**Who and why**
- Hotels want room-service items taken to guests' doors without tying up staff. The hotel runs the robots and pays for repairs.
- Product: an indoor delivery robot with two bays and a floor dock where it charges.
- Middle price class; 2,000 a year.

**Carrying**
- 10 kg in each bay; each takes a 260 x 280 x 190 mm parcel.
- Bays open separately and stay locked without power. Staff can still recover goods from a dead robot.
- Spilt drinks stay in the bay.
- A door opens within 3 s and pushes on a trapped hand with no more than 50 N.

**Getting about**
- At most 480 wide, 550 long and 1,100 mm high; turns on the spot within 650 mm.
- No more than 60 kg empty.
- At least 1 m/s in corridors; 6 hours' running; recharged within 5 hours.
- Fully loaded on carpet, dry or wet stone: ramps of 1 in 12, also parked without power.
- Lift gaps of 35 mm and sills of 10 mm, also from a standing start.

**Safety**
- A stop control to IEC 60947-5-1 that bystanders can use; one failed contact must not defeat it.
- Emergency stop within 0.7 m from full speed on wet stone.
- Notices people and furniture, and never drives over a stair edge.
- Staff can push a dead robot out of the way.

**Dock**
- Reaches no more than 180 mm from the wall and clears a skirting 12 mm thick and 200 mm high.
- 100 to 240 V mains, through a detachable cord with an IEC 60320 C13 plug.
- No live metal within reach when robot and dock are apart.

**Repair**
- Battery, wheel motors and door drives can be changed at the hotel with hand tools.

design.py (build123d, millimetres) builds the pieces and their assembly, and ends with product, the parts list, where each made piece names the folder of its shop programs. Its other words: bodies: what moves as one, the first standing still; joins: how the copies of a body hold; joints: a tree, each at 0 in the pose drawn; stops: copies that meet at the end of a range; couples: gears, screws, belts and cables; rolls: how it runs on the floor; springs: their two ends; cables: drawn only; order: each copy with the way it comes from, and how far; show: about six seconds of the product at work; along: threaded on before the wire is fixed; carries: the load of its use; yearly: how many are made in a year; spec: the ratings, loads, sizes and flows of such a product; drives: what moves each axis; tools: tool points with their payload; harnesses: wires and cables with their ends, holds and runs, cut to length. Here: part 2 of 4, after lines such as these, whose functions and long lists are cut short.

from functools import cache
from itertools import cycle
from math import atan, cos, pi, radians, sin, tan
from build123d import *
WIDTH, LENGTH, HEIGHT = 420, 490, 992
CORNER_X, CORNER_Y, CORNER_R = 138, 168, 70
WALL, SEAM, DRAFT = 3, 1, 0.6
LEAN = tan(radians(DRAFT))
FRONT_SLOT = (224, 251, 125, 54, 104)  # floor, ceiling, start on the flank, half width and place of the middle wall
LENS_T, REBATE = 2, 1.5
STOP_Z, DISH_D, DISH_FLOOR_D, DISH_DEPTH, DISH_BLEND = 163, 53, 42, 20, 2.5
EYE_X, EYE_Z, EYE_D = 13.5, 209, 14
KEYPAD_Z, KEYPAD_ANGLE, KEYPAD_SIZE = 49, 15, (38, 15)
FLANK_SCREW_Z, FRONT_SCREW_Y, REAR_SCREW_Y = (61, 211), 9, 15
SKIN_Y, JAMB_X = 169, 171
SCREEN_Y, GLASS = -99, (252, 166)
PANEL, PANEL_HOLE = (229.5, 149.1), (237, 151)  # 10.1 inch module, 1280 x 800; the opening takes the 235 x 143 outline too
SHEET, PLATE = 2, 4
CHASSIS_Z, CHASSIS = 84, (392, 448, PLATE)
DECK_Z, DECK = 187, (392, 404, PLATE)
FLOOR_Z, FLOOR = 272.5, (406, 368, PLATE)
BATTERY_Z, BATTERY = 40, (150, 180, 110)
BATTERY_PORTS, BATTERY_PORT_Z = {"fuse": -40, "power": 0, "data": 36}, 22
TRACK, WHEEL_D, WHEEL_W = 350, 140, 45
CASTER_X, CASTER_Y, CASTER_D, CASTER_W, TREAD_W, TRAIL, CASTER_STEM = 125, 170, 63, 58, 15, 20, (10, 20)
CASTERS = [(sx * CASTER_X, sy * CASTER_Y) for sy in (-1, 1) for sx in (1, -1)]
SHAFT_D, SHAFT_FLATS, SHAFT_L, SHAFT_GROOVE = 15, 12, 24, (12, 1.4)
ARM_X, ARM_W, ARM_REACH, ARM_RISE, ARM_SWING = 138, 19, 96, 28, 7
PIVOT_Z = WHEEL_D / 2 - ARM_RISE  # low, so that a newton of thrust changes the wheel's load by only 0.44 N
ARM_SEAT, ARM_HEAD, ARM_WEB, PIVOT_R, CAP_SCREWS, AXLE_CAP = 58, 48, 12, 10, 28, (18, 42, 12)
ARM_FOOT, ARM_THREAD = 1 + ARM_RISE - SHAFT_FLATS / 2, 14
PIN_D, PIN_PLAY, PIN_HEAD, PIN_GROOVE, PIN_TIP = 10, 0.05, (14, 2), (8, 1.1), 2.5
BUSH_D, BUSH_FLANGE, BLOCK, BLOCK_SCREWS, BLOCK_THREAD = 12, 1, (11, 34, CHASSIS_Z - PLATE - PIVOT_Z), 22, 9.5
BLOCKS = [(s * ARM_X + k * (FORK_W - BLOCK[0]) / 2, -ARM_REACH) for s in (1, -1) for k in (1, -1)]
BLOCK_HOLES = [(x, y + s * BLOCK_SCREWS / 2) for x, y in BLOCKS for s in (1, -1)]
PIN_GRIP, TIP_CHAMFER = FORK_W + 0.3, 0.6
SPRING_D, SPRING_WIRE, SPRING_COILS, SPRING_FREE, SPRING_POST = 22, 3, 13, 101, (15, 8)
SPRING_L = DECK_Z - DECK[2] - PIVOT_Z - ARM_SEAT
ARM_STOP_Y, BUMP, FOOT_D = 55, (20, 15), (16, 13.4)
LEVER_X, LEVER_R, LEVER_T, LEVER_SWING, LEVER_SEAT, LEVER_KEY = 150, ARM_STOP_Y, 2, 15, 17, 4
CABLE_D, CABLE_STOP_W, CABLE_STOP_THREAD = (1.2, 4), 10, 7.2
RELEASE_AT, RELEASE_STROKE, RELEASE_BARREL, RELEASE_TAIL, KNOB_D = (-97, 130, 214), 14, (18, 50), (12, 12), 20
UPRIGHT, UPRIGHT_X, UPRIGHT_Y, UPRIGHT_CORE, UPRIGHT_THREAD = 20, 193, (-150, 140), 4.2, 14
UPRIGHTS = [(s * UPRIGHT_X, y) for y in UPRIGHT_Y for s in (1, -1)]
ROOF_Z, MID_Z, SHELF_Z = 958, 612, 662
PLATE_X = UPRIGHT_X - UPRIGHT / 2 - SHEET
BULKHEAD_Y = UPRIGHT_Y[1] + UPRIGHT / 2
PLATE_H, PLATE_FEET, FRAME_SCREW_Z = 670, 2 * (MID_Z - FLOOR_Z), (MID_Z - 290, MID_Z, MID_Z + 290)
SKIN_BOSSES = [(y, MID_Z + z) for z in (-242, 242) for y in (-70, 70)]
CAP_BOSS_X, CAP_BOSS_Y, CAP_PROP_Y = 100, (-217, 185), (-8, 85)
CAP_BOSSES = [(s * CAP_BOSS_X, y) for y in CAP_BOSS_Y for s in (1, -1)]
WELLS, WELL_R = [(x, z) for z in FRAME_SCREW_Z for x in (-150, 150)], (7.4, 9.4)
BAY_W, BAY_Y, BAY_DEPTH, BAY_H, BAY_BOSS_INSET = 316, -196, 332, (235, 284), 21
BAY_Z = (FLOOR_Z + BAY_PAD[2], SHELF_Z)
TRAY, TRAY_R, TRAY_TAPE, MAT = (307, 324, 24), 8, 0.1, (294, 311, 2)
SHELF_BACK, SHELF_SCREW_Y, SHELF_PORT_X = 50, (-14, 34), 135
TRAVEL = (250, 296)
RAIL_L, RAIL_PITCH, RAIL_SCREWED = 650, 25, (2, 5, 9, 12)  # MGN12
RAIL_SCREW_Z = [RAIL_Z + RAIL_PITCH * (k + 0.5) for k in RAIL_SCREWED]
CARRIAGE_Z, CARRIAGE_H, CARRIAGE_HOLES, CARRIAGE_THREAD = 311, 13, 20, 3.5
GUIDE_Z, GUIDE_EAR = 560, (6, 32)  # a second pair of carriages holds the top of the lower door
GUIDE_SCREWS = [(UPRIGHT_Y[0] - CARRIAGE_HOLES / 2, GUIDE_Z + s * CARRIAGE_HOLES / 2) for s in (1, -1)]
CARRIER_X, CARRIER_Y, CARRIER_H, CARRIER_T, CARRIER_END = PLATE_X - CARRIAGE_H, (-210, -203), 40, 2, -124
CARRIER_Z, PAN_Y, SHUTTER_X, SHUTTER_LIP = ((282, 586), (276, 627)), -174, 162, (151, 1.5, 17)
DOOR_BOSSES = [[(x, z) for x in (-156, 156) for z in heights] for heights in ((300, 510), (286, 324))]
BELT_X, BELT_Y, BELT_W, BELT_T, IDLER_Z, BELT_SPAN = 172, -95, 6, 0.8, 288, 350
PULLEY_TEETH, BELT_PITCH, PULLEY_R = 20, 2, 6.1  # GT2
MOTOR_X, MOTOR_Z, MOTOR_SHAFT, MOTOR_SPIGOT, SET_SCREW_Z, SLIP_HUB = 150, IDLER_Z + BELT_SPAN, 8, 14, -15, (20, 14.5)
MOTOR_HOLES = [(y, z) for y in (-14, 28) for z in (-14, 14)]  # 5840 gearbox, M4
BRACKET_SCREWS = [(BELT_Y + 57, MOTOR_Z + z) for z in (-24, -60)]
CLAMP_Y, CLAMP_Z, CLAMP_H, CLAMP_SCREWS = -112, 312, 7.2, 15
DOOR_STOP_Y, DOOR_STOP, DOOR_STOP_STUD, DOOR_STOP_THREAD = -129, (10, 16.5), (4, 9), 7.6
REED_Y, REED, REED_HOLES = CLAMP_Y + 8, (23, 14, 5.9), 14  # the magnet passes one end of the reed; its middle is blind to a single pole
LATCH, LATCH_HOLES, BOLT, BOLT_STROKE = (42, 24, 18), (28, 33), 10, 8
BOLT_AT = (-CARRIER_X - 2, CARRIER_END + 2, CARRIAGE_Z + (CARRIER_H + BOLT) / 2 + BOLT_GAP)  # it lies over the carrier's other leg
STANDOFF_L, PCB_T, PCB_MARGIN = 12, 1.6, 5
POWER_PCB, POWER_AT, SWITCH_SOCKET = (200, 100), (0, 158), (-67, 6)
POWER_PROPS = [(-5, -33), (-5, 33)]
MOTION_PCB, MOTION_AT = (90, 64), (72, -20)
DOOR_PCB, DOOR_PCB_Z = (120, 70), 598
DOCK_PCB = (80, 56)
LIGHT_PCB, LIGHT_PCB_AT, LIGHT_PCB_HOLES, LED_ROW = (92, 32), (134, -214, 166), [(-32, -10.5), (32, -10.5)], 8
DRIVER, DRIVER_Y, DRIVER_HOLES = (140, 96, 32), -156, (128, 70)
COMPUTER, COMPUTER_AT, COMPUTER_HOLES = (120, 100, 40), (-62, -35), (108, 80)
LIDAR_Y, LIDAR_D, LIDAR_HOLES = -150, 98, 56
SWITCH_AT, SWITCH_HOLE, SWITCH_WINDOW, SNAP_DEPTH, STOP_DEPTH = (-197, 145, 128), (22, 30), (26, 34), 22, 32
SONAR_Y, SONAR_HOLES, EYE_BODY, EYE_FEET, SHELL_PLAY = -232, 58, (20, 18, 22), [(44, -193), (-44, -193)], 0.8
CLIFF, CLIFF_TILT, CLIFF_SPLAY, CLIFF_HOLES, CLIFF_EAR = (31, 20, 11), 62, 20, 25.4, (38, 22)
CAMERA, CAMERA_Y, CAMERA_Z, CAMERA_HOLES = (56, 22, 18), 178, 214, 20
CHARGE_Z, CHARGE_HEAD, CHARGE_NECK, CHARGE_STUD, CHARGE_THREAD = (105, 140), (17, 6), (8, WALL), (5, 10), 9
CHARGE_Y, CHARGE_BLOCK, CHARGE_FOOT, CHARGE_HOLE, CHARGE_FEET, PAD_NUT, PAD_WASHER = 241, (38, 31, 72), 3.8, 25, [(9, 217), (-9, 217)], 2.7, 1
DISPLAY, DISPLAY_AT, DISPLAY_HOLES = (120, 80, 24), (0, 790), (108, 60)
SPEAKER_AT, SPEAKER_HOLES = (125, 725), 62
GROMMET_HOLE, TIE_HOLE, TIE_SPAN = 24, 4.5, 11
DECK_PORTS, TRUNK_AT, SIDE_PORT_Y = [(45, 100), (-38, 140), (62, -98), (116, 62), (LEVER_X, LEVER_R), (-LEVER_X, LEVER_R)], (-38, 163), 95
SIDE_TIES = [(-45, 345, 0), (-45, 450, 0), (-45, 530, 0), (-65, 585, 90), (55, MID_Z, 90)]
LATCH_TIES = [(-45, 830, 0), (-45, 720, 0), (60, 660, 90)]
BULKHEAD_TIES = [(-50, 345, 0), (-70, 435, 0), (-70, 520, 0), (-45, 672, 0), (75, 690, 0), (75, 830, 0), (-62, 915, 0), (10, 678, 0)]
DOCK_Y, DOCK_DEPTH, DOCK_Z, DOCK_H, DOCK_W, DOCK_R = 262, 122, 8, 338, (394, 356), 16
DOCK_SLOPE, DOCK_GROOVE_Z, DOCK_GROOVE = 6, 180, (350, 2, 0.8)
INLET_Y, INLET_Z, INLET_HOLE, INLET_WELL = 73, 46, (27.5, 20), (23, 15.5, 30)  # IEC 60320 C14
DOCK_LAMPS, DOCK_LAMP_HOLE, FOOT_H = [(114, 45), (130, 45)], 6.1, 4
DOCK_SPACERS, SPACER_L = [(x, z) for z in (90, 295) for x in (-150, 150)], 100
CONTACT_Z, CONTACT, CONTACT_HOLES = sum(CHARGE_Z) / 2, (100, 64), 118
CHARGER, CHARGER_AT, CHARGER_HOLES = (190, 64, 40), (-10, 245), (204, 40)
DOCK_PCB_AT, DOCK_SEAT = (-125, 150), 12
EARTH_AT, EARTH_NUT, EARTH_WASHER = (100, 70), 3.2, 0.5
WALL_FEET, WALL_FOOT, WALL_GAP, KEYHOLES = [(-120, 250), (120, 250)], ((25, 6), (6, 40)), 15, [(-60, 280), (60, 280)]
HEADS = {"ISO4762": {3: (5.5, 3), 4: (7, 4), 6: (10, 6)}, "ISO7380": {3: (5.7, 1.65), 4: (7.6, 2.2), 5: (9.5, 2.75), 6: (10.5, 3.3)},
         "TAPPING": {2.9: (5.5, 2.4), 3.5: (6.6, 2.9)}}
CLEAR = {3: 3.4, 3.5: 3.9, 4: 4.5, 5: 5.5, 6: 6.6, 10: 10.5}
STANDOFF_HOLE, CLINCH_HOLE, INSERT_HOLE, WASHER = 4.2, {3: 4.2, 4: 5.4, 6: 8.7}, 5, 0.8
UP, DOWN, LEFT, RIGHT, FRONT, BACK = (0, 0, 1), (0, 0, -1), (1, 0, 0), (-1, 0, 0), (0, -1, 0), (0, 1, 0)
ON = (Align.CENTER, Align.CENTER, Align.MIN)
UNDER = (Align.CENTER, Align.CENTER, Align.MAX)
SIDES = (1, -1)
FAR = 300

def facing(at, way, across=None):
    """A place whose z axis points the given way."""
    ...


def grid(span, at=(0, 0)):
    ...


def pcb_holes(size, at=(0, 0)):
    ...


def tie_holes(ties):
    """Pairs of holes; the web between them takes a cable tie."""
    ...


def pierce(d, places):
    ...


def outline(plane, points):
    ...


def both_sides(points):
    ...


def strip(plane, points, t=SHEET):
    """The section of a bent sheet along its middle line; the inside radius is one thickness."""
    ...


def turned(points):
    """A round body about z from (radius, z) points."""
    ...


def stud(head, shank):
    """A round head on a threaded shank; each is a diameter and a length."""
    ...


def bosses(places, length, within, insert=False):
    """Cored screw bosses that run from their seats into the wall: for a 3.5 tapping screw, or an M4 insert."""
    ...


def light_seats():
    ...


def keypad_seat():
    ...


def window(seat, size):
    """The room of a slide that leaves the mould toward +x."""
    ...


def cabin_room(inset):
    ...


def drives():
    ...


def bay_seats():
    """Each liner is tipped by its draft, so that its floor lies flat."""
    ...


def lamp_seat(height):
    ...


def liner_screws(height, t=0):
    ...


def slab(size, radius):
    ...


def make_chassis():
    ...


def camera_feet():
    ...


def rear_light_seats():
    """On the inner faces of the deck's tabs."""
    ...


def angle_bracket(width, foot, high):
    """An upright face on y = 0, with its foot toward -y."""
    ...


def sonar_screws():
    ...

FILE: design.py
def make_eye_bracket():
    """Stands on the deck astride the lidar. Both eyes lie in its notch, and the shell slides on over them."""
    (x, y), face, z = EYE_FEET[0], SONAR_Y + 1.5 * SHEET, DECK_Z + SHEET / 2
    with BuildPart() as bracket:
        extrude(strip(Plane.YZ, [(y + 7, z), (face, z), (face, EYE_Z + 6)]), x + 8, both=True)
        with Locations((0, face, DECK_Z)):
            Box(2 * (x - 8), FAR, 12, mode=Mode.SUBTRACT)
        with Locations((0, face, EYE_Z)):
            Box(2 * EYE_X + EYE_BODY[0] + 1, 3 * SHEET, EYE_BODY[1] + 0.4, mode=Mode.SUBTRACT)
        with Locations(*[(*p, z) for p in EYE_FEET]):
            Hole(CLEAR[4] / 2)
        with Locations(*sonar_screws()):  # M3
            Hole(1.5)
    return bracket.part


def make_camera_bracket():
    with BuildPart() as bracket:
        add(angle_bracket(CAMERA_HOLES + 12, 24, CAMERA_Z - DECK_Z + 8))
        with Locations(*[(x, y - CAMERA_Y) for x, y in camera_feet()]):
            Hole(CLEAR[4] / 2)
        with Locations(*[facing((s * CAMERA_HOLES / 2, 0, CAMERA_Z - DECK_Z), BACK) for s in SIDES]):
            Hole(CLEAR[3] / 2)
    return bracket.part


# Suspension

def arm_stops():
    """Heights above the pivot of the buffer's seat and of the face that lands on the droop pad."""
    a, reach = radians(ARM_SWING), ARM_REACH + ARM_STOP_Y
    return (round((BLOCK[2] - (reach + BUMP[0] / 2) * sin(a)) / cos(a) - BUMP[1], 1),
            round((CHASSIS_Z + FOOT_H - PIVOT_Z) * cos(a) + (reach + FOOT_D[1] / 2) * sin(a), 1))


def make_swing_arm():
    """The origin is the pivot. The motor's shaft lies in the notch, and stands 1 proud of it for the cap to squeeze. The forked tail straddles the chassis."""
    front, back, end = ARM_REACH - ARM_HEAD / 2, ARM_REACH + ARM_HEAD / 2, ARM_REACH + ARM_STOP_Y
    (low, high), web = arm_stops(), ARM_WEB
    with BuildPart() as arm:
        with BuildSketch(Plane.YZ) as side:
            Polygon((4, -9), (front, ARM_FOOT), (back, ARM_FOOT), (back, low - web), (end + 12, low - web), (end + 12, low), (back + web, low), (back + web, high),
                    (end + 6, high), (end + 6, high + web), (back + 4, high + web), (back - 4, ARM_SEAT), (front + 4, ARM_SEAT), (48, 30), (-4, 9), align=None)
            fillet(side.vertices().filter_by(lambda v: v.X > PIVOT_R), 2)
            Circle(PIVOT_R)
            with Locations((ARM_REACH, ARM_RISE)):
                Rectangle(SHAFT_D + 0.4, SHAFT_FLATS, mode=Mode.SUBTRACT)
            pierce(BUSH_D, [(0, 0)])
        extrude(amount=ARM_W / 2, both=True)
        with Locations(*[facing((0, ARM_REACH + s * CAP_SCREWS / 2, ARM_FOOT), DOWN) for s in SIDES], (0, ARM_REACH, ARM_SEAT)):  # M6
            CounterBoreHole(2.5, 3, ARM_THREAD, ARM_THREAD + 4)
        with Locations((0, end, low)):  # M6
            Hole(3, web)
        with Locations((0, end, high + web)):  # M4
            CounterBoreHole(1.65, 2, CABLE_STOP_THREAD, CABLE_STOP_THREAD + 2.3)
    return arm.part


def make_cable_stop():
    """Lies on the arm's tail, and takes the ferrule of a release cable over the brake's lever."""
    reach = LEVER_X - ARM_X
    with BuildPart() as stop:
        with BuildSketch():
            SlotCenterPoint((reach / 2, 0), (reach, 0), CABLE_STOP_W)
            pierce(CLEAR[4], [(0, 0)])
            pierce(CLEAR[3], [(reach, 0)])
        extrude(amount=SHEET)
    return stop.part


def make_axle_cap():
    with BuildPart() as cap:
        Box(*AXLE_CAP, align=UNDER)
        with GridLocations(0, CAP_SCREWS, 1, 2):
            Hole(CLEAR[6] / 2)
    return cap.part


def make_pivot_block():
    """Hangs under the chassis; the origin is the middle of its top."""
    thick, length, drop = BLOCK
    with BuildPart() as block:
        with BuildSketch(Plane.YZ):
            Polygon(*both_sides([(PIVOT_R, -drop), (length / 2, -drop / 2), (length / 2, 0)]), align=None)
            with Locations((0, -drop)):
                Circle(PIVOT_R)
            pierce(PIN_D, [(0, -drop)])
        extrude(amount=thick / 2, both=True)
        with GridLocations(0, BLOCK_SCREWS, 1, 2):  # M5
            CounterBoreHole(2.1, 2.5, BLOCK_THREAD, BLOCK_THREAD + 3.5)
    return block.part


def make_pivot_pin():
    with BuildPart() as pin:
        Cylinder(PIN_HEAD[0] / 2, PIN_HEAD[1], align=ON)
        Cylinder((PIN_D - PIN_PLAY) / 2, PIN_GRIP + PIN_GROOVE[1] + PIN_TIP, align=UNDER)
        chamfer(pin.edges().sort_by(Axis.Z)[0], TIP_CHAMFER)
        with BuildSketch(Plane.XY.offset(-PIN_GRIP)):  # DIN 6799 groove
            Circle(PIN_D)
            Circle(PIN_GROOVE[0] / 2, mode=Mode.SUBTRACT)
        extrude(amount=-PIN_GROOVE[1], mode=Mode.SUBTRACT)
    return pin.part


def tube(outside, bore, length, align=ON):
    with BuildPart() as ring:
        Cylinder(outside / 2, length, align=align)
        Hole(bore / 2)
    return ring.part


def make_spring():
    return tube(SPRING_D, SPRING_D - 2 * SPRING_WIRE, SPRING_L)


# Cabin frame and door gear

def upright_section():
    """20 x 20 section with four 6 mm slots."""
    h = UPRIGHT / 2
    half = [(h - 0.8, h), (3.1, h), (3.1, h - 1.8), (5.5, h - 1.8), (5.5, h - 3.3), (2.7, h - 6.1)]
    return [((x + y * 1j) * 1j ** k) for k in range(4) for x, y in both_sides(half)]


def make_upright():
    length = ROOF_Z - FLOOR_Z
    with BuildPart() as upright:
        with BuildSketch():
            Polygon(*[(p.real, p.imag) for p in upright_section()], align=None)
            pierce(UPRIGHT_CORE, [(0, 0)])
        extrude(amount=length)
        with Locations((0, 0, 0), (0, 0, length)):  # M5
            Cylinder(2.5, 2 * UPRIGHT_THREAD, mode=Mode.SUBTRACT)
    return upright.part


def stop_heights(travel):
    reach = (CARRIER_H + DOOR_STOP[0]) / 2
    return CARRIAGE_Z - reach, CARRIAGE_Z + travel + reach


def latch_seat(drive):
    """On the side plate under the mouth of a latch; the bolt draws back along x."""
    return drive * facing((-PLATE_X, *BOLT_AT[1:]), LEFT)


def latch_fixings(drive, lift):
    return [latch_seat(drive) * Pos(x, y, lift) for x, y in grid(LATCH_HOLES, (LATCH[0] / 2, 0))]


def make_side_plate():
    """Braces two uprights, and carries one door's drive and the other's latch. It has the holes for both travels, and stands on the cabin floor either way up."""
    front, back = UPRIGHT_Y
    with BuildPart() as plate:
        with BuildSketch():
            with Locations(((front + back) / 2, 0)):
                RectangleRounded(back - front + UPRIGHT, PLATE_H, 3)
            with Locations((front, 0), (back, 0)):
                RectangleRounded(UPRIGHT, PLATE_FEET, 2)
            with Locations((45, 140), (45, -140)):
                RectangleRounded(130, 150, 20, mode=Mode.SUBTRACT)
            with Locations((0, -MID_Z)):
                pierce(CLEAR[3], [(front, h) for z in RAIL_SCREW_Z for h in (z, 2 * MID_Z - z)])
                pierce(CLEAR[4], [*[(back, z) for z in FRAME_SCREW_Z], *[(y, MID_Z) for y in SHELF_SCREW_Y]])
                pierce(CLEAR[4], sorted({(DOOR_STOP_Y, z) for t in TRAVEL for z in stop_heights(t)}))
                pierce(CLEAR[3.5], SKIN_BOSSES)
                pierce(CLINCH_HOLE[4], BRACKET_SCREWS)
                pierce(CLEAR[3], [(REED_Y + s * REED_HOLES / 2, CLAMP_Z + t) for t in (0, *TRAVEL) for s in SIDES])
                pierce(GROMMET_HOLE, [(SIDE_PORT_Y, MID_Z)])
                pierce(CLINCH_HOLE[3], [(p.position.Y, p.position.Z) for p in latch_fixings(drives()[1], 0)])
                pierce(TIE_HOLE, tie_holes(SIDE_TIES + LATCH_TIES))
                with Locations((BELT_Y, IDLER_Z)):  # the idler slides here to tension the belt
                    SlotCenterToCenter(4, CLEAR[4], rotation=90, mode=Mode.SUBTRACT)
        extrude(amount=SHEET)
    return plate.part


def door_board_seat(lift=0):
    return facing((0, SHELF_BACK - SHEET + lift, DOOR_PCB_Z), BACK, RIGHT)


def shelf_ports():
    return [facing((s * SHELF_PORT_X, SHELF_BACK, MID_Z), BACK) for s in SIDES]


def make_shelf():
    """Carries the upper bay. Its front flange is the fascia between the bays; its rear flange holds the door board."""
    t, drop = SHEET / 2, BAY_Z[0] + BAY_H[0] + 2 * WALL + 1.5 - SHELF_Z
    with BuildPart() as shelf:
        extrude(strip(Plane.YZ, [(BAY_Y + t, drop), (BAY_Y + t, -t), (SHELF_BACK - t, -t), (SHELF_BACK - t, -107)]), BAY_W / 2 + 1, both=True)
        extrude(strip(Plane.XZ.offset(-sum(SHELF_SCREW_Y) / 2), both_sides([(PLATE_X - t, MID_Z - SHELF_Z - 10), (PLATE_X - t, -t)])), 34, both=True)
        with Locations(*[facing((0, y, MID_Z - SHELF_Z), LEFT) for y in SHELF_SCREW_Y]):
            Hole(CLINCH_HOLE[4] / 2)
        with Locations((0, 0, -SHELF_Z)), Locations(*shelf_ports()):
            Hole(GROMMET_HOLE / 2, SHEET)
        with Locations(Pos(0, 0, -SHELF_Z) * door_board_seat()), Locations(*pcb_holes(DOOR_PCB)):
            Cylinder(STANDOFF_HOLE / 2, 3 * SHEET, mode=Mode.SUBTRACT)
    return shelf.part


def make_roof():
    front, back = UPRIGHT_Y
    with BuildPart() as plate:
        with BuildSketch():
            with Locations((0, (front + back) / 2)):
                RectangleRounded(2 * UPRIGHT_X + UPRIGHT, back - front + UPRIGHT, 5)
            with Locations((0, sum(CAP_BOSS_Y) / 2)), GridLocations(2 * CAP_BOSS_X, 0, 2, 1):  # ears for the cap
                RectangleRounded(50, CAP_BOSS_Y[1] - CAP_BOSS_Y[0] + 16, 8)
            pierce(CLEAR[5], UPRIGHTS)
            pierce(CLEAR[3.5], CAP_BOSSES)
        extrude(amount=SHEET)
    return plate.part


def bulkhead_screws():
    return [(s * UPRIGHT_X, MID_Z + z) for z in (-310, -100, 100, 310) for s in SIDES]


def make_bulkhead():
    bays = list(zip(bay_seats(), BAY_H))
    with BuildPart() as plate:
        with BuildSketch():
            RectangleRounded(2 * UPRIGHT_X + UPRIGHT, PLATE_H, 3)
            with Locations((0, -MID_Z)):
                with Locations((0, DOOR_PCB_Z)):  # hand hole to the door board
                    RectangleRounded(250, 110, 15, mode=Mode.SUBTRACT)
                with Locations(*[(0, round((seat * lamp_seat(h)).position.Z)) for seat, h in bays]):
                    RectangleRounded(LIGHT_PCB[0] + 8, LIGHT_PCB[1] + 12, 6, mode=Mode.SUBTRACT)
                pierce(CLEAR[4], [*bulkhead_screws(), *[((seat * p).position.X, (seat * p).position.Z) for seat, h in bays for p in liner_screws(h)]])
                pierce(CLINCH_HOLE[4], WELLS)
                pierce(CLINCH_HOLE[3], [*grid(DISPLAY_HOLES, DISPLAY_AT), *[(SPEAKER_AT[0], SPEAKER_AT[1] + s * SPEAKER_HOLES / 2) for s in SIDES]])
                pierce(TIE_HOLE, tie_holes(BULKHEAD_TIES))
                pierce(TIE_HOLE, [(p.X, p.Z) for p in ((drive * Pos(BOLT_AT)).position for drive in drives())])  # release cords
        extrude(amount=SHEET)
    return plate.part


def carrier(level, flange_y, guided=False):
    """Spans the cabin from carriage to carriage and shuts off its bay's mouth, so that nothing lies in its way. A tongue on one leg takes the belt clamp."""
    x, y, (low, high) = CARRIER_X - CARRIER_T / 2, CARRIER_Y[level] + CARRIER_T / 2, CARRIER_Z[level]
    under, over = CARRIAGE_Z - CARRIER_H / 2, CARRIAGE_Z + CARRIER_H / 2
    with BuildPart() as plate:
        extrude(strip(Plane.XY.offset(low), [(x, BELT_Y - 2), (x, y), (-x, y), (-x, CARRIER_END)], CARRIER_T), high - low, dir=UP)
        extrude(outline(Plane.YZ, [(PAN_Y, low), (PAN_Y, under), (CARRIER_END, under), (CARRIER_END, CLAMP_Z - 12), (0, CLAMP_Z - 12), (0, low)]), FAR, both=True, mode=Mode.SUBTRACT)
        for s in SIDES:
            extrude(outline(Plane.XY.offset(over), [(s * SHUTTER_X, flange_y), (s * FAR, flange_y), (s * FAR, 0), (s * SHUTTER_X, 0)]), high, dir=UP, mode=Mode.SUBTRACT)
        extrude(outline(Plane.YZ, [(CARRIER_END, over), (CARRIER_END, CLAMP_Z + 12), (0, CLAMP_Z + 12), (0, over)]), FAR, both=True, mode=Mode.SUBTRACT)
        if guided:
            with Locations(*[(s * x, flange_y, GUIDE_Z) for s in SIDES]):
                Box(CARRIER_T, GUIDE_SCREWS[0][0] + GUIDE_EAR[0] - flange_y, GUIDE_EAR[1], align=(Align.CENTER, Align.MIN, Align.CENTER))
            with Locations(*[facing((0, *p), LEFT) for p in GUIDE_SCREWS]):
                Hole(CLEAR[3] / 2)
        with Locations(*[facing((0, *p), LEFT) for p in grid((CARRIAGE_HOLES, CARRIAGE_HOLES), (UPRIGHT_Y[0], CARRIAGE_Z))],
                       *[facing((0, CLAMP_Y, CLAMP_Z + s * CLAMP_SCREWS / 2), LEFT) for s in SIDES]):
            Hole(CLEAR[3] / 2)
        with Locations(*[facing((bx, y, bz), BACK) for bx, bz in DOOR_BOSSES[level]]):
            Hole(CLEAR[4] / 2)
    return plate.part


def make_lower_carrier():
    """A pan: its flanges stiffen the whole door, and an ear on each takes a guide carriage."""
    return carrier(0, PAN_Y, guided=True)


def make_upper_carrier():
    """Flat beyond its legs, to pass behind the lower carrier. Its bent lip runs 3.5 clear of that, and wedges back goods that lean on it."""
    y, end, (half, lean, length) = CARRIER_Y[1] + CARRIER_T / 2, CARRIER_Z[1][1], SHUTTER_LIP
    with BuildPart() as shutter:
        add(carrier(1, CARRIER_Y[1] - 1))
        extrude(strip(Plane.YZ, [(y, end), (y, end + 2 * CARRIER_T), (y - lean, end + length)], CARRIER_T), half, both=True)
    return shutter.part


def make_door_stop():
    return stud(DOOR_STOP, DOOR_STOP_STUD)


def make_motor_bracket():
    """Holds a door motor between the bays. The origin is on the shaft's axis, in the gearbox's face."""
    t, foot = SHEET / 2, PLATE_X - MOTOR_X - SHEET / 2
    with BuildPart() as bracket:
        extrude(strip(Plane.XY.offset(20), [(t, -21), (t, 40), (foot, 40), (foot, 67)]), 88, dir=DOWN)
        extrude(outline(Plane.YZ, [(-21, -24), (23, -68), (-21, -68)]), 2 * SHEET, both=True, mode=Mode.SUBTRACT)
        with Locations(*[facing((0, y, z), LEFT) for y, z in MOTOR_HOLES], *[facing((0, y - BELT_Y, z - MOTOR_Z), LEFT) for y, z in BRACKET_SCREWS]):
            Hole(CLEAR[4] / 2)
        with Locations(facing((0, 0, 0), LEFT)):
            Hole(MOTOR_SPIGOT / 2 + 0.25)
    return bracket.part


def make_belt_clamp():
    """Two jaws, one toothed, take the belt between them; the carrier shuts the slit. The cup holds the magnet."""
    slit = BELT_Y - PULLEY_R - BELT_T / 2 - CLAMP_Y
    with BuildPart() as clamp:
        with BuildSketch(Plane.XY.offset(CLAMP_H)):
            with Locations((4.5, 0)):
                RectangleRounded(21, 23, 2)
        extrude(amount=2.2)
        with BuildSketch(Plane.XY.offset(CLAMP_H)):
            with Locations((slit, 0)), GridLocations(BELT_T + 3, 0, 2, 1):
                Rectangle(3.06, 20)
        extrude(amount=-CLAMP_H, taper=DRAFT)
        with Locations((slit + BELT_T / 2, 0)), GridLocations(0, BELT_PITCH, 1, 9):
            Cone(0.7, 0.6, CLAMP_H, align=ON, mode=Mode.SUBTRACT)
        Cone(4.8, 5, CLAMP_H, align=ON)
        with GridLocations(0, CLAMP_SCREWS, 1, 2):
            Cone(3.1, 3.3, CLAMP_H, align=ON)
            Cone(1.2, 1.1, CLAMP_H, align=ON, mode=Mode.SUBTRACT)
        Cone(3.2, 3.1, CLAMP_H, align=ON, mode=Mode.SUBTRACT)
    return clamp.part


# Boards

def board(size, holes, d=3.2):
    with BuildPart() as pcb:
        with BuildSketch():
            Rectangle(*size)
            pierce(d, holes)
        extrude(amount=PCB_T)
    return pcb.part


def make_power_board():
    with BuildPart() as pcb:
        add(board(POWER_PCB, pcb_holes(POWER_PCB) + POWER_PROPS))
        with Locations(SWITCH_SOCKET), Locations((6.2, -3), (-6.2, -3)):  # pegs of the Mega-Fit socket
            Hole(1.5)
    return pcb.part


def make_motion_board():
    return board(MOTION_PCB, pcb_holes(MOTION_PCB))


def make_door_board():
    return board(DOOR_PCB, pcb_holes(DOOR_PCB))


def make_dock_board():
    return board(DOCK_PCB, pcb_holes(DOCK_PCB), 3.7)


def make_light_board():
    return board(LIGHT_PCB, LIGHT_PCB_HOLES, 3.7)


def make_lamp_board():
    return board(LIGHT_PCB, LIGHT_PCB_HOLES, 3.7)


# Dock. Its origin is on the floor under the middle of its face.

def dock_top(y):
    return DOCK_H - (DOCK_DEPTH - y) * tan(radians(DOCK_SLOPE))


def dock_lamp_seats():
    return [Pos(x, y, dock_top(y)) * Rot(DOCK_SLOPE, 0, 0) for x, y in DOCK_LAMPS]


def dock_body(inset):
    back = Plane.XZ.offset(-DOCK_DEPTH)
    with BuildPart() as body:
        extrude(outline(back, both_sides([(DOCK_W[0] / 2 - inset, DOCK_Z + inset), (DOCK_W[1] / 2 - inset, DOCK_H - inset)])), DOCK_DEPTH - inset, dir=FRONT)
        draft(body.faces().filter_by(Plane.XZ, reverse=True).sort_by(Axis.Z)[:-1], back, DRAFT)
        draft(body.faces().sort_by(Axis.Z)[-1], back, DOCK_SLOPE)
        fillet(body.edges().group_by(Axis.Y)[1], DOCK_R - inset)
        fillet(body.edges().group_by(Axis.Y)[0], 12 - inset)
    return body.part

def dock_form():
    """The housing's outside, with a groove across its face."""
    with BuildPart() as form:
        add(dock_body(0))
        with BuildSketch(Plane.XZ), Locations((0, DOCK_GROOVE_Z)):
            SlotOverall(*DOCK_GROOVE[:2])
        extrude(amount=-DOCK_GROOVE[2], mode=Mode.SUBTRACT)
    return form.part


def inlet_seat():
    taper = (DOCK_W[0] - DOCK_W[1]) / 2 / (DOCK_H - DOCK_Z)
    x = DOCK_W[0] / 2 - (INLET_Z - DOCK_Z) * taper - (DOCK_DEPTH - INLET_Y) * LEAN
    return facing((x, INLET_Y, INLET_Z), (1, -LEAN, taper), (LEAN, 1, 0))


def dock_seats(points, y=DOCK_SEAT):
    return [facing((x, y, z), BACK, RIGHT) for x, z in points]


def contact_screws():
    return [(s * CONTACT_HOLES / 2, CONTACT_Z) for s in SIDES]


def dock_housing_blank():
    within = dock_body(WALL - 0.5)
    with BuildPart() as housing:
        add(dock_form())
        add(dock_body(WALL), mode=Mode.SUBTRACT)
        add(bosses(dock_seats([*contact_screws(), *grid(CHARGER_HOLES, CHARGER_AT), *pcb_holes(DOCK_PCB, DOCK_PCB_AT)]), DOCK_SEAT, within))
        add(bosses(dock_seats(DOCK_SPACERS, DOCK_DEPTH - SPACER_L), 22, within, insert=True))
        with BuildSketch(Plane.XZ):
            with Locations((0, CONTACT_Z)):
                RectangleRounded(CONTACT[0] + 1, CONTACT[1] + 1, 4.5)
        extrude(amount=-WALL, mode=Mode.SUBTRACT)
        add(window(inlet_seat(), INLET_HOLE), mode=Mode.SUBTRACT)
    return housing.part


def make_dock_housing():
    with BuildPart() as housing:
        add(dock_housing_blank())
        with Locations(*dock_lamp_seats()):
            Cylinder(DOCK_LAMP_HOLE / 2, 12, mode=Mode.SUBTRACT)
    return housing.part


def make_dock_frame():
    """The dock's back and its base in one bent plate. Two feet bear on the wall above the skirting, and two keyholes take screws in it."""
    y, z = DOCK_DEPTH + SHEET / 2, FOOT_H + SHEET / 2
    with BuildPart() as frame:
        extrude(strip(Plane.YZ, [(6, z), (y, z), (y, DOCK_H - 1)]), DOCK_W[0] / 2 - 3, both=True)
        for s in SIDES:
            edge = [(DOCK_W[0] / 2 - 3, DOCK_Z + 25), (DOCK_W[1] / 2 - 1, DOCK_H - 12), (DOCK_W[1] / 2 - 12, DOCK_H - 1), (FAR, DOCK_H - 1)]
            extrude(outline(Plane.XZ.offset(-y), [(s * a, b) for a, b in edge]), SHEET, both=True, mode=Mode.SUBTRACT)
        with Locations(*dock_seats([*DOCK_SPACERS, EARTH_AT], y)):
            Hole(CLEAR[4] / 2)
        with Locations(*dock_seats(WALL_FEET, y)):
            Hole(CLINCH_HOLE[6] / 2)
        with BuildSketch(Plane.XZ.offset(-y)):
            with Locations(*KEYHOLES):
                Circle(5)
                SlotCenterPoint((0, 6), (0, 12), 5)
        extrude(amount=SHEET, both=True, mode=Mode.SUBTRACT)
    return frame.part



def make_hub_stator():
    """Shaft, stator and brake of the hub motor; z points outward from the middle of the tyre."""
    shoulder = ARM_X + ARM_W / 2 - TRACK / 2
    with BuildPart() as stator:
        add(turned([(0, shoulder), (10, shoulder), (10, -13), (48, -13), (48, 13), (7.5, 13), (7.5, 19), (0, 19)]))
        with BuildSketch(Plane.XY.offset(shoulder)):
            Circle(SHAFT_D / 2)
            Rectangle(SHAFT_D, SHAFT_FLATS, mode=Mode.INTERSECT)
            pierce(7.5, [(0, 0)])
        extrude(amount=-SHAFT_L)
        with Locations((0, 0, shoulder - ARM_W - 0.1)):  # DIN 6799 groove
            add(tube(2 * SHAFT_D, SHAFT_GROOVE[0] - 0.04, SHAFT_GROOVE[1], UNDER), mode=Mode.SUBTRACT)
        with BuildSketch(Plane.XY.offset(LEVER_X - TRACK / 2)):  # the release lever's groove, and the key that ends its swing
            Circle(SHAFT_D)
            pierce(LEVER_SEAT, [(0, 0)])
            Rectangle(LEVER_KEY, SHAFT_D, align=(Align.CENTER, Align.MAX), mode=Mode.SUBTRACT)
        extrude(amount=LEVER_T / 2 + 0.05, both=True, mode=Mode.SUBTRACT)
    return stator.part


def make_brake_lever():
    """Lifted, it holds the brake open; the brake's springs bring it back."""
    with BuildPart() as lever:
        with BuildSketch():
            Circle(14)
            SlotCenterPoint((LEVER_R / 2, 0), (LEVER_R, 0), 8)
            pierce(LEVER_SEAT + 0.1, [(0, 0)])
            pierce(3, [(LEVER_R, 0)])
            for turn in (0, -LEVER_SWING):
                Rectangle(LEVER_KEY, 10.5, rotation=turn, align=(Align.CENTER, Align.MAX), mode=Mode.SUBTRACT)
        extrude(amount=LEVER_T / 2, both=True)
    return lever.part


def make_release_barrel():
    (d, length), (tail, thread) = RELEASE_BARREL, RELEASE_TAIL
    return turned([(0, -thread), (tail / 2, -thread), (tail / 2, 0), (d / 2, 0), (d / 2, length), (3.05, length),
                   (3.05, 14 + RELEASE_STROKE), (6.05, 14 + RELEASE_STROKE), (6.05, 4), (0, 4)])


def make_release_knob():
    """Pulled and given a quarter turn, it stays out."""
    r, neck = KNOB_D / 2, RELEASE_BARREL[1] + 14
    return turned([(0, 4), (6, 4), (6, 14), (3, 14), (3, neck - 3), (r, neck), (r, neck + 6), (r - 2, neck + 8), (0, neck + 8)])


def make_hub_rotor():
    w = WHEEL_W / 2
    with BuildPart() as rotor:
        add(turned([(10.05, -w), (57, -w), (57, w - 2), (30, w - 2), (24, w), (0, w), (0, 19.1), (7.55, 19.1), (7.55, 13.1), (48.5, 13.1), (48.5, -13.1), (10.05, -13.1)]))
        with Locations((0, 0, w - 2)), PolarLocations(52, 6):
            Cylinder(3, 1.5, align=ON)
    return rotor.part


def make_tyre():
    with BuildPart() as tyre:
        add(tube(WHEEL_D, 114, WHEEL_W, Align.CENTER))
        fillet(tyre.edges().filter_by(GeomType.CIRCLE).group_by(SortBy.RADIUS)[-1], 6)
        with Locations((0, 0, WHEEL_W / 2), (0, 0, -WHEEL_W / 2)), PolarLocations(WHEEL_D / 2, 30):
            Box(10, 4, 16, mode=Mode.SUBTRACT)
    return tyre.part


def make_caster_plate():
    r, high = CASTER_STEM[0] / 2, CASTER_STEM[1]
    with BuildPart() as plate:
        with BuildSketch():
            RegularPolygon(18, 6, major_radius=False)
        extrude(amount=-5)
        add(turned([(0, high), (r - 1, high), (r, high - 1), (r, -5), (17, -5), (17, -11), (5, -11), (5, -24), (7, -24), (7, -28), (0, -28)]))
    return plate.part


def make_caster_fork():
    axle = CASTER_D / 2 - CHASSIS_Z + CHASSIS[2]
    with BuildPart() as fork:
        with BuildSketch(Plane.YZ):
            with Locations((-TRAIL, axle)):
                Circle(CASTER_D / 2 - 2)
            Polygon((-TRAIL, axle), (9, axle), (14, -15), (-14, -15), align=None)
            pierce(8.1, [(-TRAIL, axle)])
        extrude(amount=CASTER_W / 2 - TREAD_W - 0.3, both=True)
        add(turned([(0, -11), (17, -11), (17, -16), (0, -16)]))
        add(turned([(0, -11), (5.05, -11), (5.05, -23.9), (7.1, -23.9), (7.1, -28.1), (0, -28.1)]), mode=Mode.SUBTRACT)
    return fork.part


def make_caster_wheel():
    """Both discs on their axle."""
    w, r = CASTER_W / 2, CASTER_D / 2 - 5
    half = [(0, w + 1), (r - 6, w + 1), (r, w), (r, w - 5), (r + 2, w - 5), (r + 2, w - 10), (r, w - 10), (r, w - TREAD_W), (4, w - TREAD_W)]
    return turned([*half, *[(a, -b) for a, b in reversed(half)]])


def make_caster_tread():
    with BuildPart() as tread:
        add(tube(CASTER_D, CASTER_D - 10, TREAD_W, Align.CENTER))
        fillet(tread.edges().filter_by(GeomType.CIRCLE).group_by(SortBy.RADIUS)[-1], 3)
        Cylinder(CASTER_D / 2 - 3, 5, mode=Mode.SUBTRACT)
    return tread.part


def make_bush():
    return turned([(PIN_D / 2 + 0.02, BUSH_FLANGE), (9, BUSH_FLANGE), (9, 0), (BUSH_D / 2, 0), (BUSH_D / 2, -8.5), (BUSH_D / 2 - 0.3, -9), (PIN_D / 2 + 0.02, -9)])


def make_bump_stop():
    return stud(BUMP, (6, 10))


def make_grommet(t):
    r = GROMMET_HOLE / 2
    return turned([(r - 2, 1.5), (r + 1.5, 1.5), (r + 1.5, 0), (r, 0), (r, -t), (r + 1.5, -t), (r + 1.5, -t - 1.5), (r - 2, -t - 1.5)])


def battery_port(name):
    return facing((BATTERY_PORTS[name], BATTERY[1] / 2 + 1.5, BATTERY_PORT_Z), BACK)


def make_battery():
    with BuildPart() as pack:
        add(slab(BATTERY, 6))
        with Locations(*map(battery_port, BATTERY_PORTS)):  # the cap of the blade fuse, XT60 socket, CAN socket
            Box(22, 12, 3, align=UNDER)
    return pack.part


def cased(size, holes, d, sockets=()):
    """An electronic unit in a finned case on a flange. sockets: place, width and height of each mouth."""
    with BuildPart() as unit:
        with BuildSketch():
            RectangleRounded(*size[:2], 3)
            pierce(CLEAR[d], grid(holes))
        extrude(amount=SHEET)
        Box(holes[0] - 14, *size[1:], align=ON)
        with Locations((0, -size[1] / 4, size[2])), GridLocations(8, 0, int(holes[0] / 8) - 2, 1):
            Box(4, size[1] / 2, 8, mode=Mode.SUBTRACT)
        for place, w, h in sockets:
            with Locations(place):
                Box(w + 2, h + 2, 2, align=UNDER)
    return unit.part


DRIVER_SOCKETS = {"power": (facing((-12, 32, 33), UP), 16, 9), "can": (facing((16, 32, 33), UP), 10, 6),
                  "left phases": (facing((44, 34, 33), UP), 12, 6), "right phases": (facing((-44, 34, 33), UP), 12, 6),
                  "left encoder": (facing((44, 12, 33), UP), 13, 7), "right encoder": (facing((-44, 12, 33), UP), 13, 7)}
COMPUTER_SOCKETS = {"power": (facing((36, 51, 28), BACK), 8, 9), "serial": (facing((36, 51, 12), BACK), 13, 6), "camera": (facing((12, 51, 24), BACK), 16, 8),
                    "lan": (facing((-14, 51, 24), BACK), 14, 13), "lidar": (facing((48, -10, 24), LEFT), 10, 6), "eye": (facing((-48, 10, 24), RIGHT), 12, 7)}
DISPLAY_SOCKETS = {"power": (facing((-10, -41, 12), FRONT), 8, 9), "lan": (facing((32, -41, 11), FRONT), 14, 13),
                   "screen": (facing((30, 41, 12), BACK), 12, 7), "speaker": (facing((-34, -41, 12), FRONT), 6, 5)}
AERIALS = [facing((x, DISPLAY[1] / 2, 14), BACK) for x in (-36, -14)]


def make_wheel_driver():
    return cased(DRIVER, DRIVER_HOLES, 4, DRIVER_SOCKETS.values())


def make_navigation_computer():
    return cased(COMPUTER, COMPUTER_HOLES, 4, COMPUTER_SOCKETS.values())


def make_display_computer():
    with BuildPart() as unit:
        add(cased(DISPLAY, DISPLAY_HOLES, 3, DISPLAY_SOCKETS.values()))
        with Locations(*AERIALS):  # SMA
            Cylinder(3.175, 7, align=ON)
    return unit.part


def make_aerial():
    return turned([(3.175, 0), (5, 0), (5, 12), (3.5, 50), (0, 51), (0, 8), (3.175, 8)])


def make_lidar():
    base, top = FRONT_SLOT[0] + 3 - DECK_Z, FRONT_SLOT[1] - 4 - DECK_Z
    with BuildPart() as lidar:
        add(turned([(0, 0), (LIDAR_D / 2, 0), (LIDAR_D / 2, base - 1), (33, base + 1), (32, top - 1), (31, top), (0, top)]))
        with Locations(*[facing((s * 11, -32, (base + top) / 2), FRONT) for s in SIDES]):
            Cylinder(5, 10, mode=Mode.SUBTRACT)
        with Locations(*grid((LIDAR_HOLES, LIDAR_HOLES))):
            Cylinder(1.5, 7, align=ON, mode=Mode.SUBTRACT)
    return lidar.part


def eye(face):
    """A sensor whose barrel sits in a hole of the shell, with one ear for a screw. face: the profile of its end."""
    r, ear = EYE_D / 2, SONAR_HOLES / 2 - EYE_X
    with BuildPart() as sensor:
        with BuildSketch():
            SlotCenterPoint((ear / 2, 0), (ear, 0), 10)
            pierce(CLEAR[3], [(ear, 0)])
        extrude(amount=-SHEET)
        with Locations((0, 0, 6)):
            Box(*EYE_BODY, align=UNDER)
        add(turned([(0, 0), (r, 0), (r, 13), (r - 1.5, 13), *face]))
    return sensor.part


def make_sonar():
    return eye([(EYE_D / 2 - 2.5, 11), (0, 11)])


def make_front_camera():
    return eye([(EYE_D / 2 - 2, 12.2), (2.5, 12.8), (0, 13)])


def make_cliff_sensor():
    with BuildPart() as sensor:
        add(slab(CLIFF, 1.5))
        with GridLocations(CLIFF_HOLES, 0, 2, 1):
            Hole(1.5)
        with Locations((0, CLIFF[1] / 2, CLIFF[2] / 2)):  # lens
            Box(20, 1, 8, mode=Mode.SUBTRACT)
    return sensor.part


def make_camera():
    with BuildPart() as camera:
        add(slab(CAMERA, 4))
        with Locations((0, 0, CAMERA[2])), GridLocations(17, 0, 3, 1):
            Cylinder(5, 2, align=ON)
        with GridLocations(CAMERA_HOLES, 0, 2, 1):
            Cylinder(1.5, 6, align=ON, mode=Mode.SUBTRACT)
    return camera.part


def make_stop_button():
    return turned([(0, 22), (8, 21.5), (14, 19.5), (15, 18), (15, 13), (9, 12), (9, 3), (14, 3), (14, 0), (11, 0), (11, -14), (9.5, -14), (9.5, -STOP_DEPTH), (0, -STOP_DEPTH)])


def make_keypad():
    """Power key and wheel release key in an oval rim, curved to the corner."""
    with BuildPart() as keypad:
        with BuildSketch(Plane.XY.offset(-5)):
            SlotOverall(*KEYPAD_SIZE)
        extrude(amount=10)
        with Locations(facing((0, 0, -CORNER_R), BACK)):
            Cylinder(CORNER_R + 1.7, 30, mode=Mode.INTERSECT)
        add(keypad_seat().inverse() * cabin_room(0), mode=Mode.SUBTRACT)
        with BuildPart(mode=Mode.SUBTRACT):
            with BuildSketch(Plane.XY.offset(-5)):
                SlotOverall(KEYPAD_SIZE[0] - 3, KEYPAD_SIZE[1] - 3)
                pierce(9, [(-12, 0)])
                with Locations((6, 0)):
                    SlotOverall(20, 9, mode=Mode.SUBTRACT)
            extrude(amount=10)
            with Locations(facing((0, 0, -CORNER_R), BACK)):
                Cylinder(CORNER_R + 1, 30, mode=Mode.SUBTRACT)
    return keypad.part


def snap_in(hole, panel, depth):
    """The body of a unit that snaps into a panel: bezel on z = 0, and a barb each side behind the panel."""
    w, h = hole[0] - 0.2, hole[1] - 0.5
    with BuildPart() as body:
        add(slab((w + 4, h + 4, 2), 2))
        Box(w, h, depth, align=UNDER)
        extrude(outline(Plane.XZ, both_sides([(w / 2 + 0.6, -panel - 0.05), (w / 2, -panel - 4)])), 4, both=True)
    return body.part


def make_main_switch():
    with BuildPart() as switch:
        add(snap_in(SWITCH_HOLE, SHEET, SNAP_DEPTH))
        extrude(outline(Plane.YZ, [(-12, 2), (12, 2), (11, 7), (0, 4), (-12, 3)]), 8, both=True)
    return switch.part


def make_mains_inlet():
    with BuildPart() as inlet:
        add(snap_in(INLET_HOLE, WALL, SNAP_DEPTH))
        Box(*INLET_WELL, mode=Mode.SUBTRACT)
    return inlet.part


def make_mains_plug():
    """An angled C13 plug; its cord leaves toward the wall."""
    with BuildPart() as plug:
        Box(INLET_WELL[0] + 0.04, *INLET_WELL[1:])
        with Locations(facing((0, 0, 9), LEFT)):
            Cone(6, 4.5, 34, align=ON)
    return plug.part


def make_contact_block():
    reach = DOCK_Y + DOCK_SEAT - CHARGE_Y - CHARGE_HEAD[1]
    with BuildPart() as block:
        add(slab((CONTACT_HOLES + 12, CONTACT[1] + 8, SHEET), 4))
        with GridLocations(CONTACT_HOLES, 0, 2, 1):
            Hole(CLEAR[3.5] / 2)
        with BuildSketch():
            RectangleRounded(*CONTACT, 4)
        extrude(amount=7 - reach)
        with GridLocations(0, CHARGE_Z[1] - CHARGE_Z[0], 1, 2):
            Box(80, 12, reach, align=UNDER)
    return block.part


def make_charger():
    with BuildPart() as charger:
        add(slab((CHARGER_HOLES[0] + 12, CHARGER[1], SHEET), 3))
        with Locations(*grid(CHARGER_HOLES)):
            Hole(CLEAR[3.5] / 2)
        add(slab(CHARGER, 5))
    return charger.part


def make_dock_lamp():
    return turned([(0, 2), (2.5, 1.7), (4, 1), (4, 0), (3, 0), (3, -14), (0, -14)])


def make_screen():
    with BuildPart() as screen:
        with BuildSketch():
            RectangleRounded(*GLASS, 8)
        extrude(amount=-REBATE)
        Box(*PANEL, 14, align=UNDER)
    return screen.part


def make_speaker():
    with BuildPart() as speaker:
        with BuildSketch():
            SlotOverall(SPEAKER_HOLES + 10, 12, rotation=90)
            pierce(CLEAR[3], [(0, s * SPEAKER_HOLES / 2) for s in SIDES])
        extrude(amount=SHEET)
        add(turned([(0, 0), (24, 0), (24, 28), (21, 28), (7, 22), (0, 24)]))
    return speaker.part


def make_rail(length):
    with BuildPart() as rail:
        with Locations((0, length / 2)):
            Box(12, length, 8, align=ON)
            with Locations((6, 0, 5.5), (-6, 0, 5.5)):
                Box(2, length, 2, mode=Mode.SUBTRACT)
            with Locations((0, 0, 8)), GridLocations(0, RAIL_PITCH, 1, length // RAIL_PITCH):
                CounterBoreHole(1.75, 3, 4.5)
    return rail.part


def make_carriage():
    with BuildPart() as carriage:
        extrude(outline(Plane.XZ, both_sides([(13.5, CARRIAGE_H), (13.5, 3), (6.03, 3), (6.03, 4.53), (5.03, 4.53), (5.03, 6.47), (6.03, 6.47), (6.03, 8.3)])), 22.5, both=True)
        with Locations((0, 0, CARRIAGE_H)), GridLocations(CARRIAGE_HOLES, CARRIAGE_HOLES, 2, 2):
            Hole(1.5, CARRIAGE_THREAD)
    return carriage.part


def make_door_motor():
    """5840 worm gearbox, 31 mm motor and encoder; the shaft leaves toward +z."""
    r = MOTOR_SHAFT / 2 + 0.03
    with BuildPart() as motor:
        with Locations((9, 0, -33)):
            add(slab((58, 40, 33), 4))
        with Locations(facing((38, 0, -17), LEFT)):
            Cylinder(15.5, 69, align=ON)
        Cylinder(MOTOR_SPIGOT / 2, 2, align=ON)
        with Locations(*MOTOR_HOLES):
            Cylinder(2, 8, align=UNDER, mode=Mode.SUBTRACT)
        add(turned([(0, 3), (r, 3), (r, -11.9), (10.1, -11.9), (10.1, -20.1), (0, -20.1)]), mode=Mode.SUBTRACT)
    return motor.part


def make_door_motor_shaft():
    r = MOTOR_SHAFT / 2
    with BuildPart() as shaft:
        add(turned([(0, 15), (r, 15), (r, -12), (10, -12), (10, -20), (0, -20)]))
        with Locations((r, 0, 4)):
            Box(2, MOTOR_SHAFT, 13, align=ON, mode=Mode.SUBTRACT)
    return shaft.part


def toothed_wheel(bore, rim):
    """A flanged GT2 wheel about the belt's middle plane."""
    w = BELT_W / 2 + 0.4
    with BuildPart() as wheel:
        add(turned([(bore / 2, w + 1), (rim, w + 1), (rim, w), (PULLEY_R, w), (PULLEY_R, -w), (rim, -w), (rim, -w - 1), (bore / 2, -w - 1)]))
        with PolarLocations(PULLEY_R - 0.15, PULLEY_TEETH):
            Cylinder(0.6, 2 * w, mode=Mode.SUBTRACT)
    return wheel.part


def make_pulley():
    return toothed_wheel(MOTOR_SHAFT, 8)


def make_slip_hub():
    """Its disc springs squeeze the pulley between two friction faces."""
    r, w, (d, length) = MOTOR_SHAFT / 2, BELT_W / 2 + 1.4, SLIP_HUB
    with BuildPart() as hub:
        add(turned([(0, w + 1.5), (7, w + 1.5), (7, w), (r, w), (r, -w), (d / 2, -w), (d / 2, -w - length), (r, -w - length), (r, -w - 2), (0, -w - 2)]))
        with Locations(facing((0, 0, SET_SCREW_Z), LEFT)):
            Cylinder(1.5, d, align=ON, mode=Mode.SUBTRACT)
    return hub.part


def make_idler():
    return toothed_wheel(8.06, 9)


def make_idler_hub():
    return turned([(2.05, PLATE_X - BELT_X), (5, PLATE_X - BELT_X), (5, 4.5), (4, 4.5), (4, -4.5), (5, -4.5), (5, -5.3), (2.05, -5.3)])


def make_reed_switch():
    with BuildPart() as switch:
        add(slab(REED, 1))
        with GridLocations(REED_HOLES, 0, 2, 1):
            Hole(CLEAR[3] / 2)
    return switch.part


def make_latch():
    """A spring shoots the bolt; the coil, or the cord on the plunger's tail, draws it back."""
    length, width, high = LATCH
    with BuildPart() as case:
        with Locations((length / 2, 0)):
            add(slab((length, LATCH_HOLES[1] + 8, SHEET), 2))
            Box(length, width, high, align=ON)
            with Locations(*grid(LATCH_HOLES)):
                Hole(CLEAR[3] / 2)
        with Locations(facing((0, 0, PLATE_X + BOLT_AT[0]), LEFT)):
            Box(BOLT + 0.2, BOLT + 0.2, 13 + BOLT_STROKE, align=ON, mode=Mode.SUBTRACT)
            add(turned([(0, 0), (2.05, 0), (2.05, 26), (4.1, 26), (4.1, 29 + BOLT_STROKE), (2.05, 29 + BOLT_STROKE), (2.05, length), (0, length)]), mode=Mode.SUBTRACT)
    return case.part


def make_latch_bolt():
    """Its bevel lets the door snap shut."""
    h, tip, tail = BOLT / 2, -BOLT_STROKE - 1, LATCH[0] + 7
    with BuildPart() as bolt:
        extrude(outline(Plane.XY, [(12, -h), (12, h), (tip + BOLT_STROKE, h), (tip, 1.5 - h), (tip, -h)]), h, both=True)
        with Locations(facing((0, 0, 0), LEFT)):
            add(turned([(0, 12), (2, 12), (2, 26), (4, 26), (4, 29), (2, 29), (2, tail), (0, tail)]))
        with Locations((tail - 3, 0)):
            Hole(1)
    return bolt.part


def make_belt():
    with BuildPart() as belt:
        with BuildSketch():
            SlotCenterToCenter(BELT_SPAN, 2 * (PULLEY_R + BELT_T), rotation=90)
            SlotCenterToCenter(BELT_SPAN, 2 * PULLEY_R, rotation=90, mode=Mode.SUBTRACT)
        extrude(amount=BELT_W / 2, both=True)
    return belt.part


# Standard parts

@cache
def make_screw(name):
    kind, size = name.split()
    d, length = map(float, size.lstrip("M").split("x"))
    head, high = HEADS[kind][d]
    crown = [(head / 2, high)] if kind == "ISO4762" else [(head / 2, high * 0.3), (head * 0.4, high * 0.7), (head * 0.28, high)]
    with BuildPart() as screw:
        add(turned([(0, -length), (d / 2, -length), (d / 2, 0), (head / 2, 0), *crown, (0, high)]))
        with BuildSketch(Plane.XY.offset(high)):
            RegularPolygon(d * 0.36, 6)
        extrude(amount=-high * 0.55, mode=Mode.SUBTRACT)
    return screw.part


def make_nut(d, flats, high):
    with BuildPart() as nut:
        with BuildSketch():
            RegularPolygon(flats / 2, 6, major_radius=False)
            pierce(d, [(0, 0)])
        extrude(amount=high)
    return nut.part


def make_lock_nut(d):
    flats, body, high = {3: (5.5, 2.4, 4), 4: (7, 3.2, 5), 10: (16, 8.4, 11.4)}[d]
    with BuildPart() as nut:
        add(make_nut(d, flats, body))
        add(tube(flats - 0.6, d, high))
    return nut.part


def make_slot_nut(d):
    """For a 6 mm slot; z = 0 is the face of the section. Its sprung ball bears on the slot's floor, so it stays where it is set."""
    with BuildPart() as nut:
        extrude(outline(Plane.XZ.offset(5), both_sides([(2.9, -0.4), (2.9, -1.8), (5.1, -1.8), (5.1, -3.2), (3, -5.3)])), 15, dir=BACK)
        with Locations((0, 6.5, -4.6)):
            Sphere(1.5)
        Hole(d / 2)
    return nut.part


def make_clinch_nut(d):
    (r, high), shank = {3: (3.15, 1.5), 4: (3.95, 2), 6: (5.5, 4)}[d], CLINCH_HOLE[d] / 2
    return turned([(d / 2, -0.9), (shank, -0.9), (shank, 0), (r, 0), (r, high), (d / 2, high)])


def make_clip(groove):
    outside, thick = {8: (16, 1), 12: (23, 1.3)}[groove]
    with BuildPart() as clip:
        add(tube(outside, groove, thick))
        with Locations((outside / 2, 0)):
            Box(outside, groove * 7 / 8, 3, mode=Mode.SUBTRACT)
    return clip.part


def make_spacer():
    with BuildPart() as spacer:
        with BuildSketch():
            RegularPolygon(3.5, 6, major_radius=False)
        extrude(amount=SPACER_L)
        Cylinder(2, 7, align=UNDER)
        with Locations((0, 0, SPACER_L)):
            Hole(2, 10)
    return spacer.part


def make_foot():
    return turned([(0, 0), (FOOT_D[0] / 2, 0), (FOOT_D[1] / 2, -FOOT_H), (0, -FOOT_H)])


def make_disc(d, low, high):
    return turned([(0, low), (d / 2, low), (d / 2, high), (0, high)])


# Places

HALF_TURN = Rot(0, 0, 180)
BOTH_ENDS = (Location(), HALF_TURN)
DOCK = Pos(0, DOCK_Y, 0)
CHASSIS_UNDER, DECK_UNDER, FLOOR_UNDER = CHASSIS_Z - CHASSIS[2], DECK_Z - DECK[2], FLOOR_Z - FLOOR[2]
PLATE_OUT, BULKHEAD_BACK = PLATE_X + SHEET, BULKHEAD_Y + SHEET
DRIVER_SEAT = Pos(0, DRIVER_Y, CHASSIS_Z)
COMPUTER_SEAT = Pos(*COMPUTER_AT, DECK_Z)
DISPLAY_SEAT = facing((DISPLAY_AT[0], BULKHEAD_BACK, DISPLAY_AT[1]), BACK, RIGHT)
SPEAKER_SEAT = facing((SPEAKER_AT[0], BULKHEAD_BACK, SPEAKER_AT[1]), BACK, RIGHT)
STOP_SEAT = facing((0, DISH_DEPTH - LENGTH / 2, STOP_Z), FRONT)
SWITCH_SEAT = facing(SWITCH_AT, RIGHT, FRONT)
RELEASE_SEAT = facing(RELEASE_AT, BACK)
TAIL_Z = PIVOT_Z + arm_stops()[1] + ARM_WEB
EYE_SEATS = [facing((s * EYE_X, SONAR_Y, EYE_Z), FRONT, (s, 0, 0)) for s in SIDES]
EARTH_SEAT = DOCK * facing((EARTH_AT[0], DOCK_DEPTH, EARTH_AT[1]), FRONT)
BOARD_SEATS = [(Pos(*POWER_AT, CHASSIS_UNDER), pcb_holes(POWER_PCB) + POWER_PROPS), (Pos(*MOTION_AT, DECK_UNDER), pcb_holes(MOTION_PCB)),
               (door_board_seat(), pcb_holes(DOOR_PCB)), *[(seat, LIGHT_PCB_HOLES) for seat in rear_light_seats()]]


def outward(s, x, y, z):
    return facing((s * x, y, z), (s, 0, 0), (0, s, 0))


def inward(s, x, y, z):
    return facing((s * x, y, z), (-s, 0, 0), (0, -s, 0))


def in_drives(x, y, z, way=LEFT):
    return [drive * facing((x, y, z), way) for drive in drives()]


def stop_places(x, way):
    return [drive * facing((x, DOOR_STOP_Y, z), way) for drive, travel in zip(drives(), TRAVEL) for z in stop_heights(travel)]


def bracket_fixings(x, way):
    return [drive * facing((x, y, z), way) for drive in drives() for y, z in BRACKET_SCREWS]


def frame_fixings(lift):
    """Where the side plates and the bulkhead are screwed to the rear uprights."""
    return [*[inward(s, PLATE_OUT - lift, UPRIGHT_Y[1], z) for s in SIDES for z in FRAME_SCREW_Z], *[facing((x, BULKHEAD_Y + lift, z), BACK) for x, z in bulkhead_screws()]]


def reed_places(x, way):
    return [drive * facing((x, REED_Y, CLAMP_Z + t), way) for drive, travel in zip(drives(), TRAVEL) for t in (0, travel)]


def rail_fixings(x):
    return [inward(s, x, UPRIGHT_Y[0], h) for s in SIDES for z in RAIL_SCREW_Z for h in (z, 2 * MID_Z - z)]


def flank_screws(y):
    x = WIDTH / 2 - (WIDTH / 2 - CORNER_X - CORNER_R) * abs(y) / SKIN_Y
    return [outward(s, x, y, z) for s in SIDES for z in FLANK_SCREW_Z]


def board_fixings(lift):
    return [seat * Pos(x, y, lift) for seat, holes in BOARD_SEATS for x, y in holes]


# Machine screws without a lock nut go in with medium thread locker.
SCREWS = {"Spring screw": "ISO7380 M6x16", "Tray screw": "ISO7380 M4x6", "Block screw": "ISO7380 M5x12", "Axle screw": "ISO4762 M6x25",
          "Post screw": "ISO7380 M6x20", "Unit screw": "ISO7380 M4x6", "Board screw": "ISO7380 M3x6", "Lidar screw": "ISO7380 M3x8",
          "Camera screw": "ISO7380 M3x6", "Strap screw": "ISO7380 M4x8", "Upright screw": "ISO7380 M5x12", "Rail screw": "ISO4762 M3x10",
          "Frame screw": "ISO7380 M4x8", "Shelf screw": "ISO7380 M4x8", "Carriage screw": "ISO7380 M3x5", "Clamp screw": "TAPPING 2.9x8",
          "Motor screw": "ISO7380 M4x8", "Idler screw": "ISO7380 M4x25", "Reed screw": "ISO7380 M3x12", "Shell screw": "ISO7380 M4x8",
          "Front flank screw": "ISO7380 M3x8", "Rear flank screw": "ISO7380 M4x8", "Skin screw": "TAPPING 3.5x13", "Cap screw": "TAPPING 3.5x13",
          "Door screw": "ISO7380 M4x8", "Liner screw": "TAPPING 3.5x9.5", "Light screw": "TAPPING 3.5x9.5", "Sonar screw": "ISO7380 M3x6",
          "Display screw": "ISO7380 M3x6", "Service screw": "ISO7380 M4x8", "Dock unit screw": "TAPPING 3.5x9.5", "Dock screw": "ISO7380 M4x8",
          "Earth stud": "ISO7380 M4x12", "Bracket screw": "ISO7380 M4x8", "Latch screw": "ISO7380 M3x6", "Cliff screw": "ISO7380 M3x10",
          "Tail screw": "ISO7380 M4x8", "Charge screw": "ISO7380 M4x8"}


def screws(name, places):
    return [place * make_screw(SCREWS[name]) for place in places]


def copies(piece, places):
    return [place * piece for place in places]


if __name__ == "__main__":
    hubs = [outward(s, TRACK / 2, 0, WHEEL_D / 2) for s in SIDES]
    swivels = [Pos(x, y, CHASSIS_UNDER) for x, y in CASTERS]
    axles = [facing((x, y - TRAIL, CASTER_D / 2), LEFT) for x, y in CASTERS]
    spring_seats = [facing((s * ARM_X, 0, z), way) for z, way in ((PIVOT_Z + ARM_SEAT, UP), (DECK_UNDER, DOWN)) for s in SIDES]
    trays = [Pos(0, BAY_Y + 1 + TRAY[1] / 2, z + WALL + TRAY_TAPE) for z in BAY_Z]
    lights = [end * seat for end in BOTH_ENDS for seat in light_seats()]
    bays = list(zip(bay_seats(), BAY_H))
    lamps = [seat * lamp_seat(h) for seat, h in bays]
    display_fixings = [*[DISPLAY_SEAT * Pos(*p) for p in grid(DISPLAY_HOLES)], *[SPEAKER_SEAT * Pos(0, s * SPEAKER_HOLES / 2) for s in SIDES]]
    assembly = Compound(children=[
        Pos(0, 0, CHASSIS_UNDER) * make_chassis(),  # Chassis-1
        *copies(make_caster_plate(), swivels),  # Caster plate
        *copies(make_caster_fork(), swivels),  # Caster fork
        *copies(make_caster_wheel(), axles),  # Caster wheel
        *copies(make_caster_tread(), [a * Pos(0, 0, s * (CASTER_W - TREAD_W) / 2) for a in axles for s in SIDES]),  # Caster tread
        *copies(make_lock_nut(CASTER_STEM[0]), [Pos(*p, CHASSIS_Z) for p in CASTERS]),  # Caster nut
        *copies(make_pivot_block(), [Pos(*p, CHASSIS_UNDER) for p in BLOCKS]),  # Pivot block
        *screws("Block screw", [Pos(*p, CHASSIS_Z) for p in BLOCK_HOLES]),  # Block screw
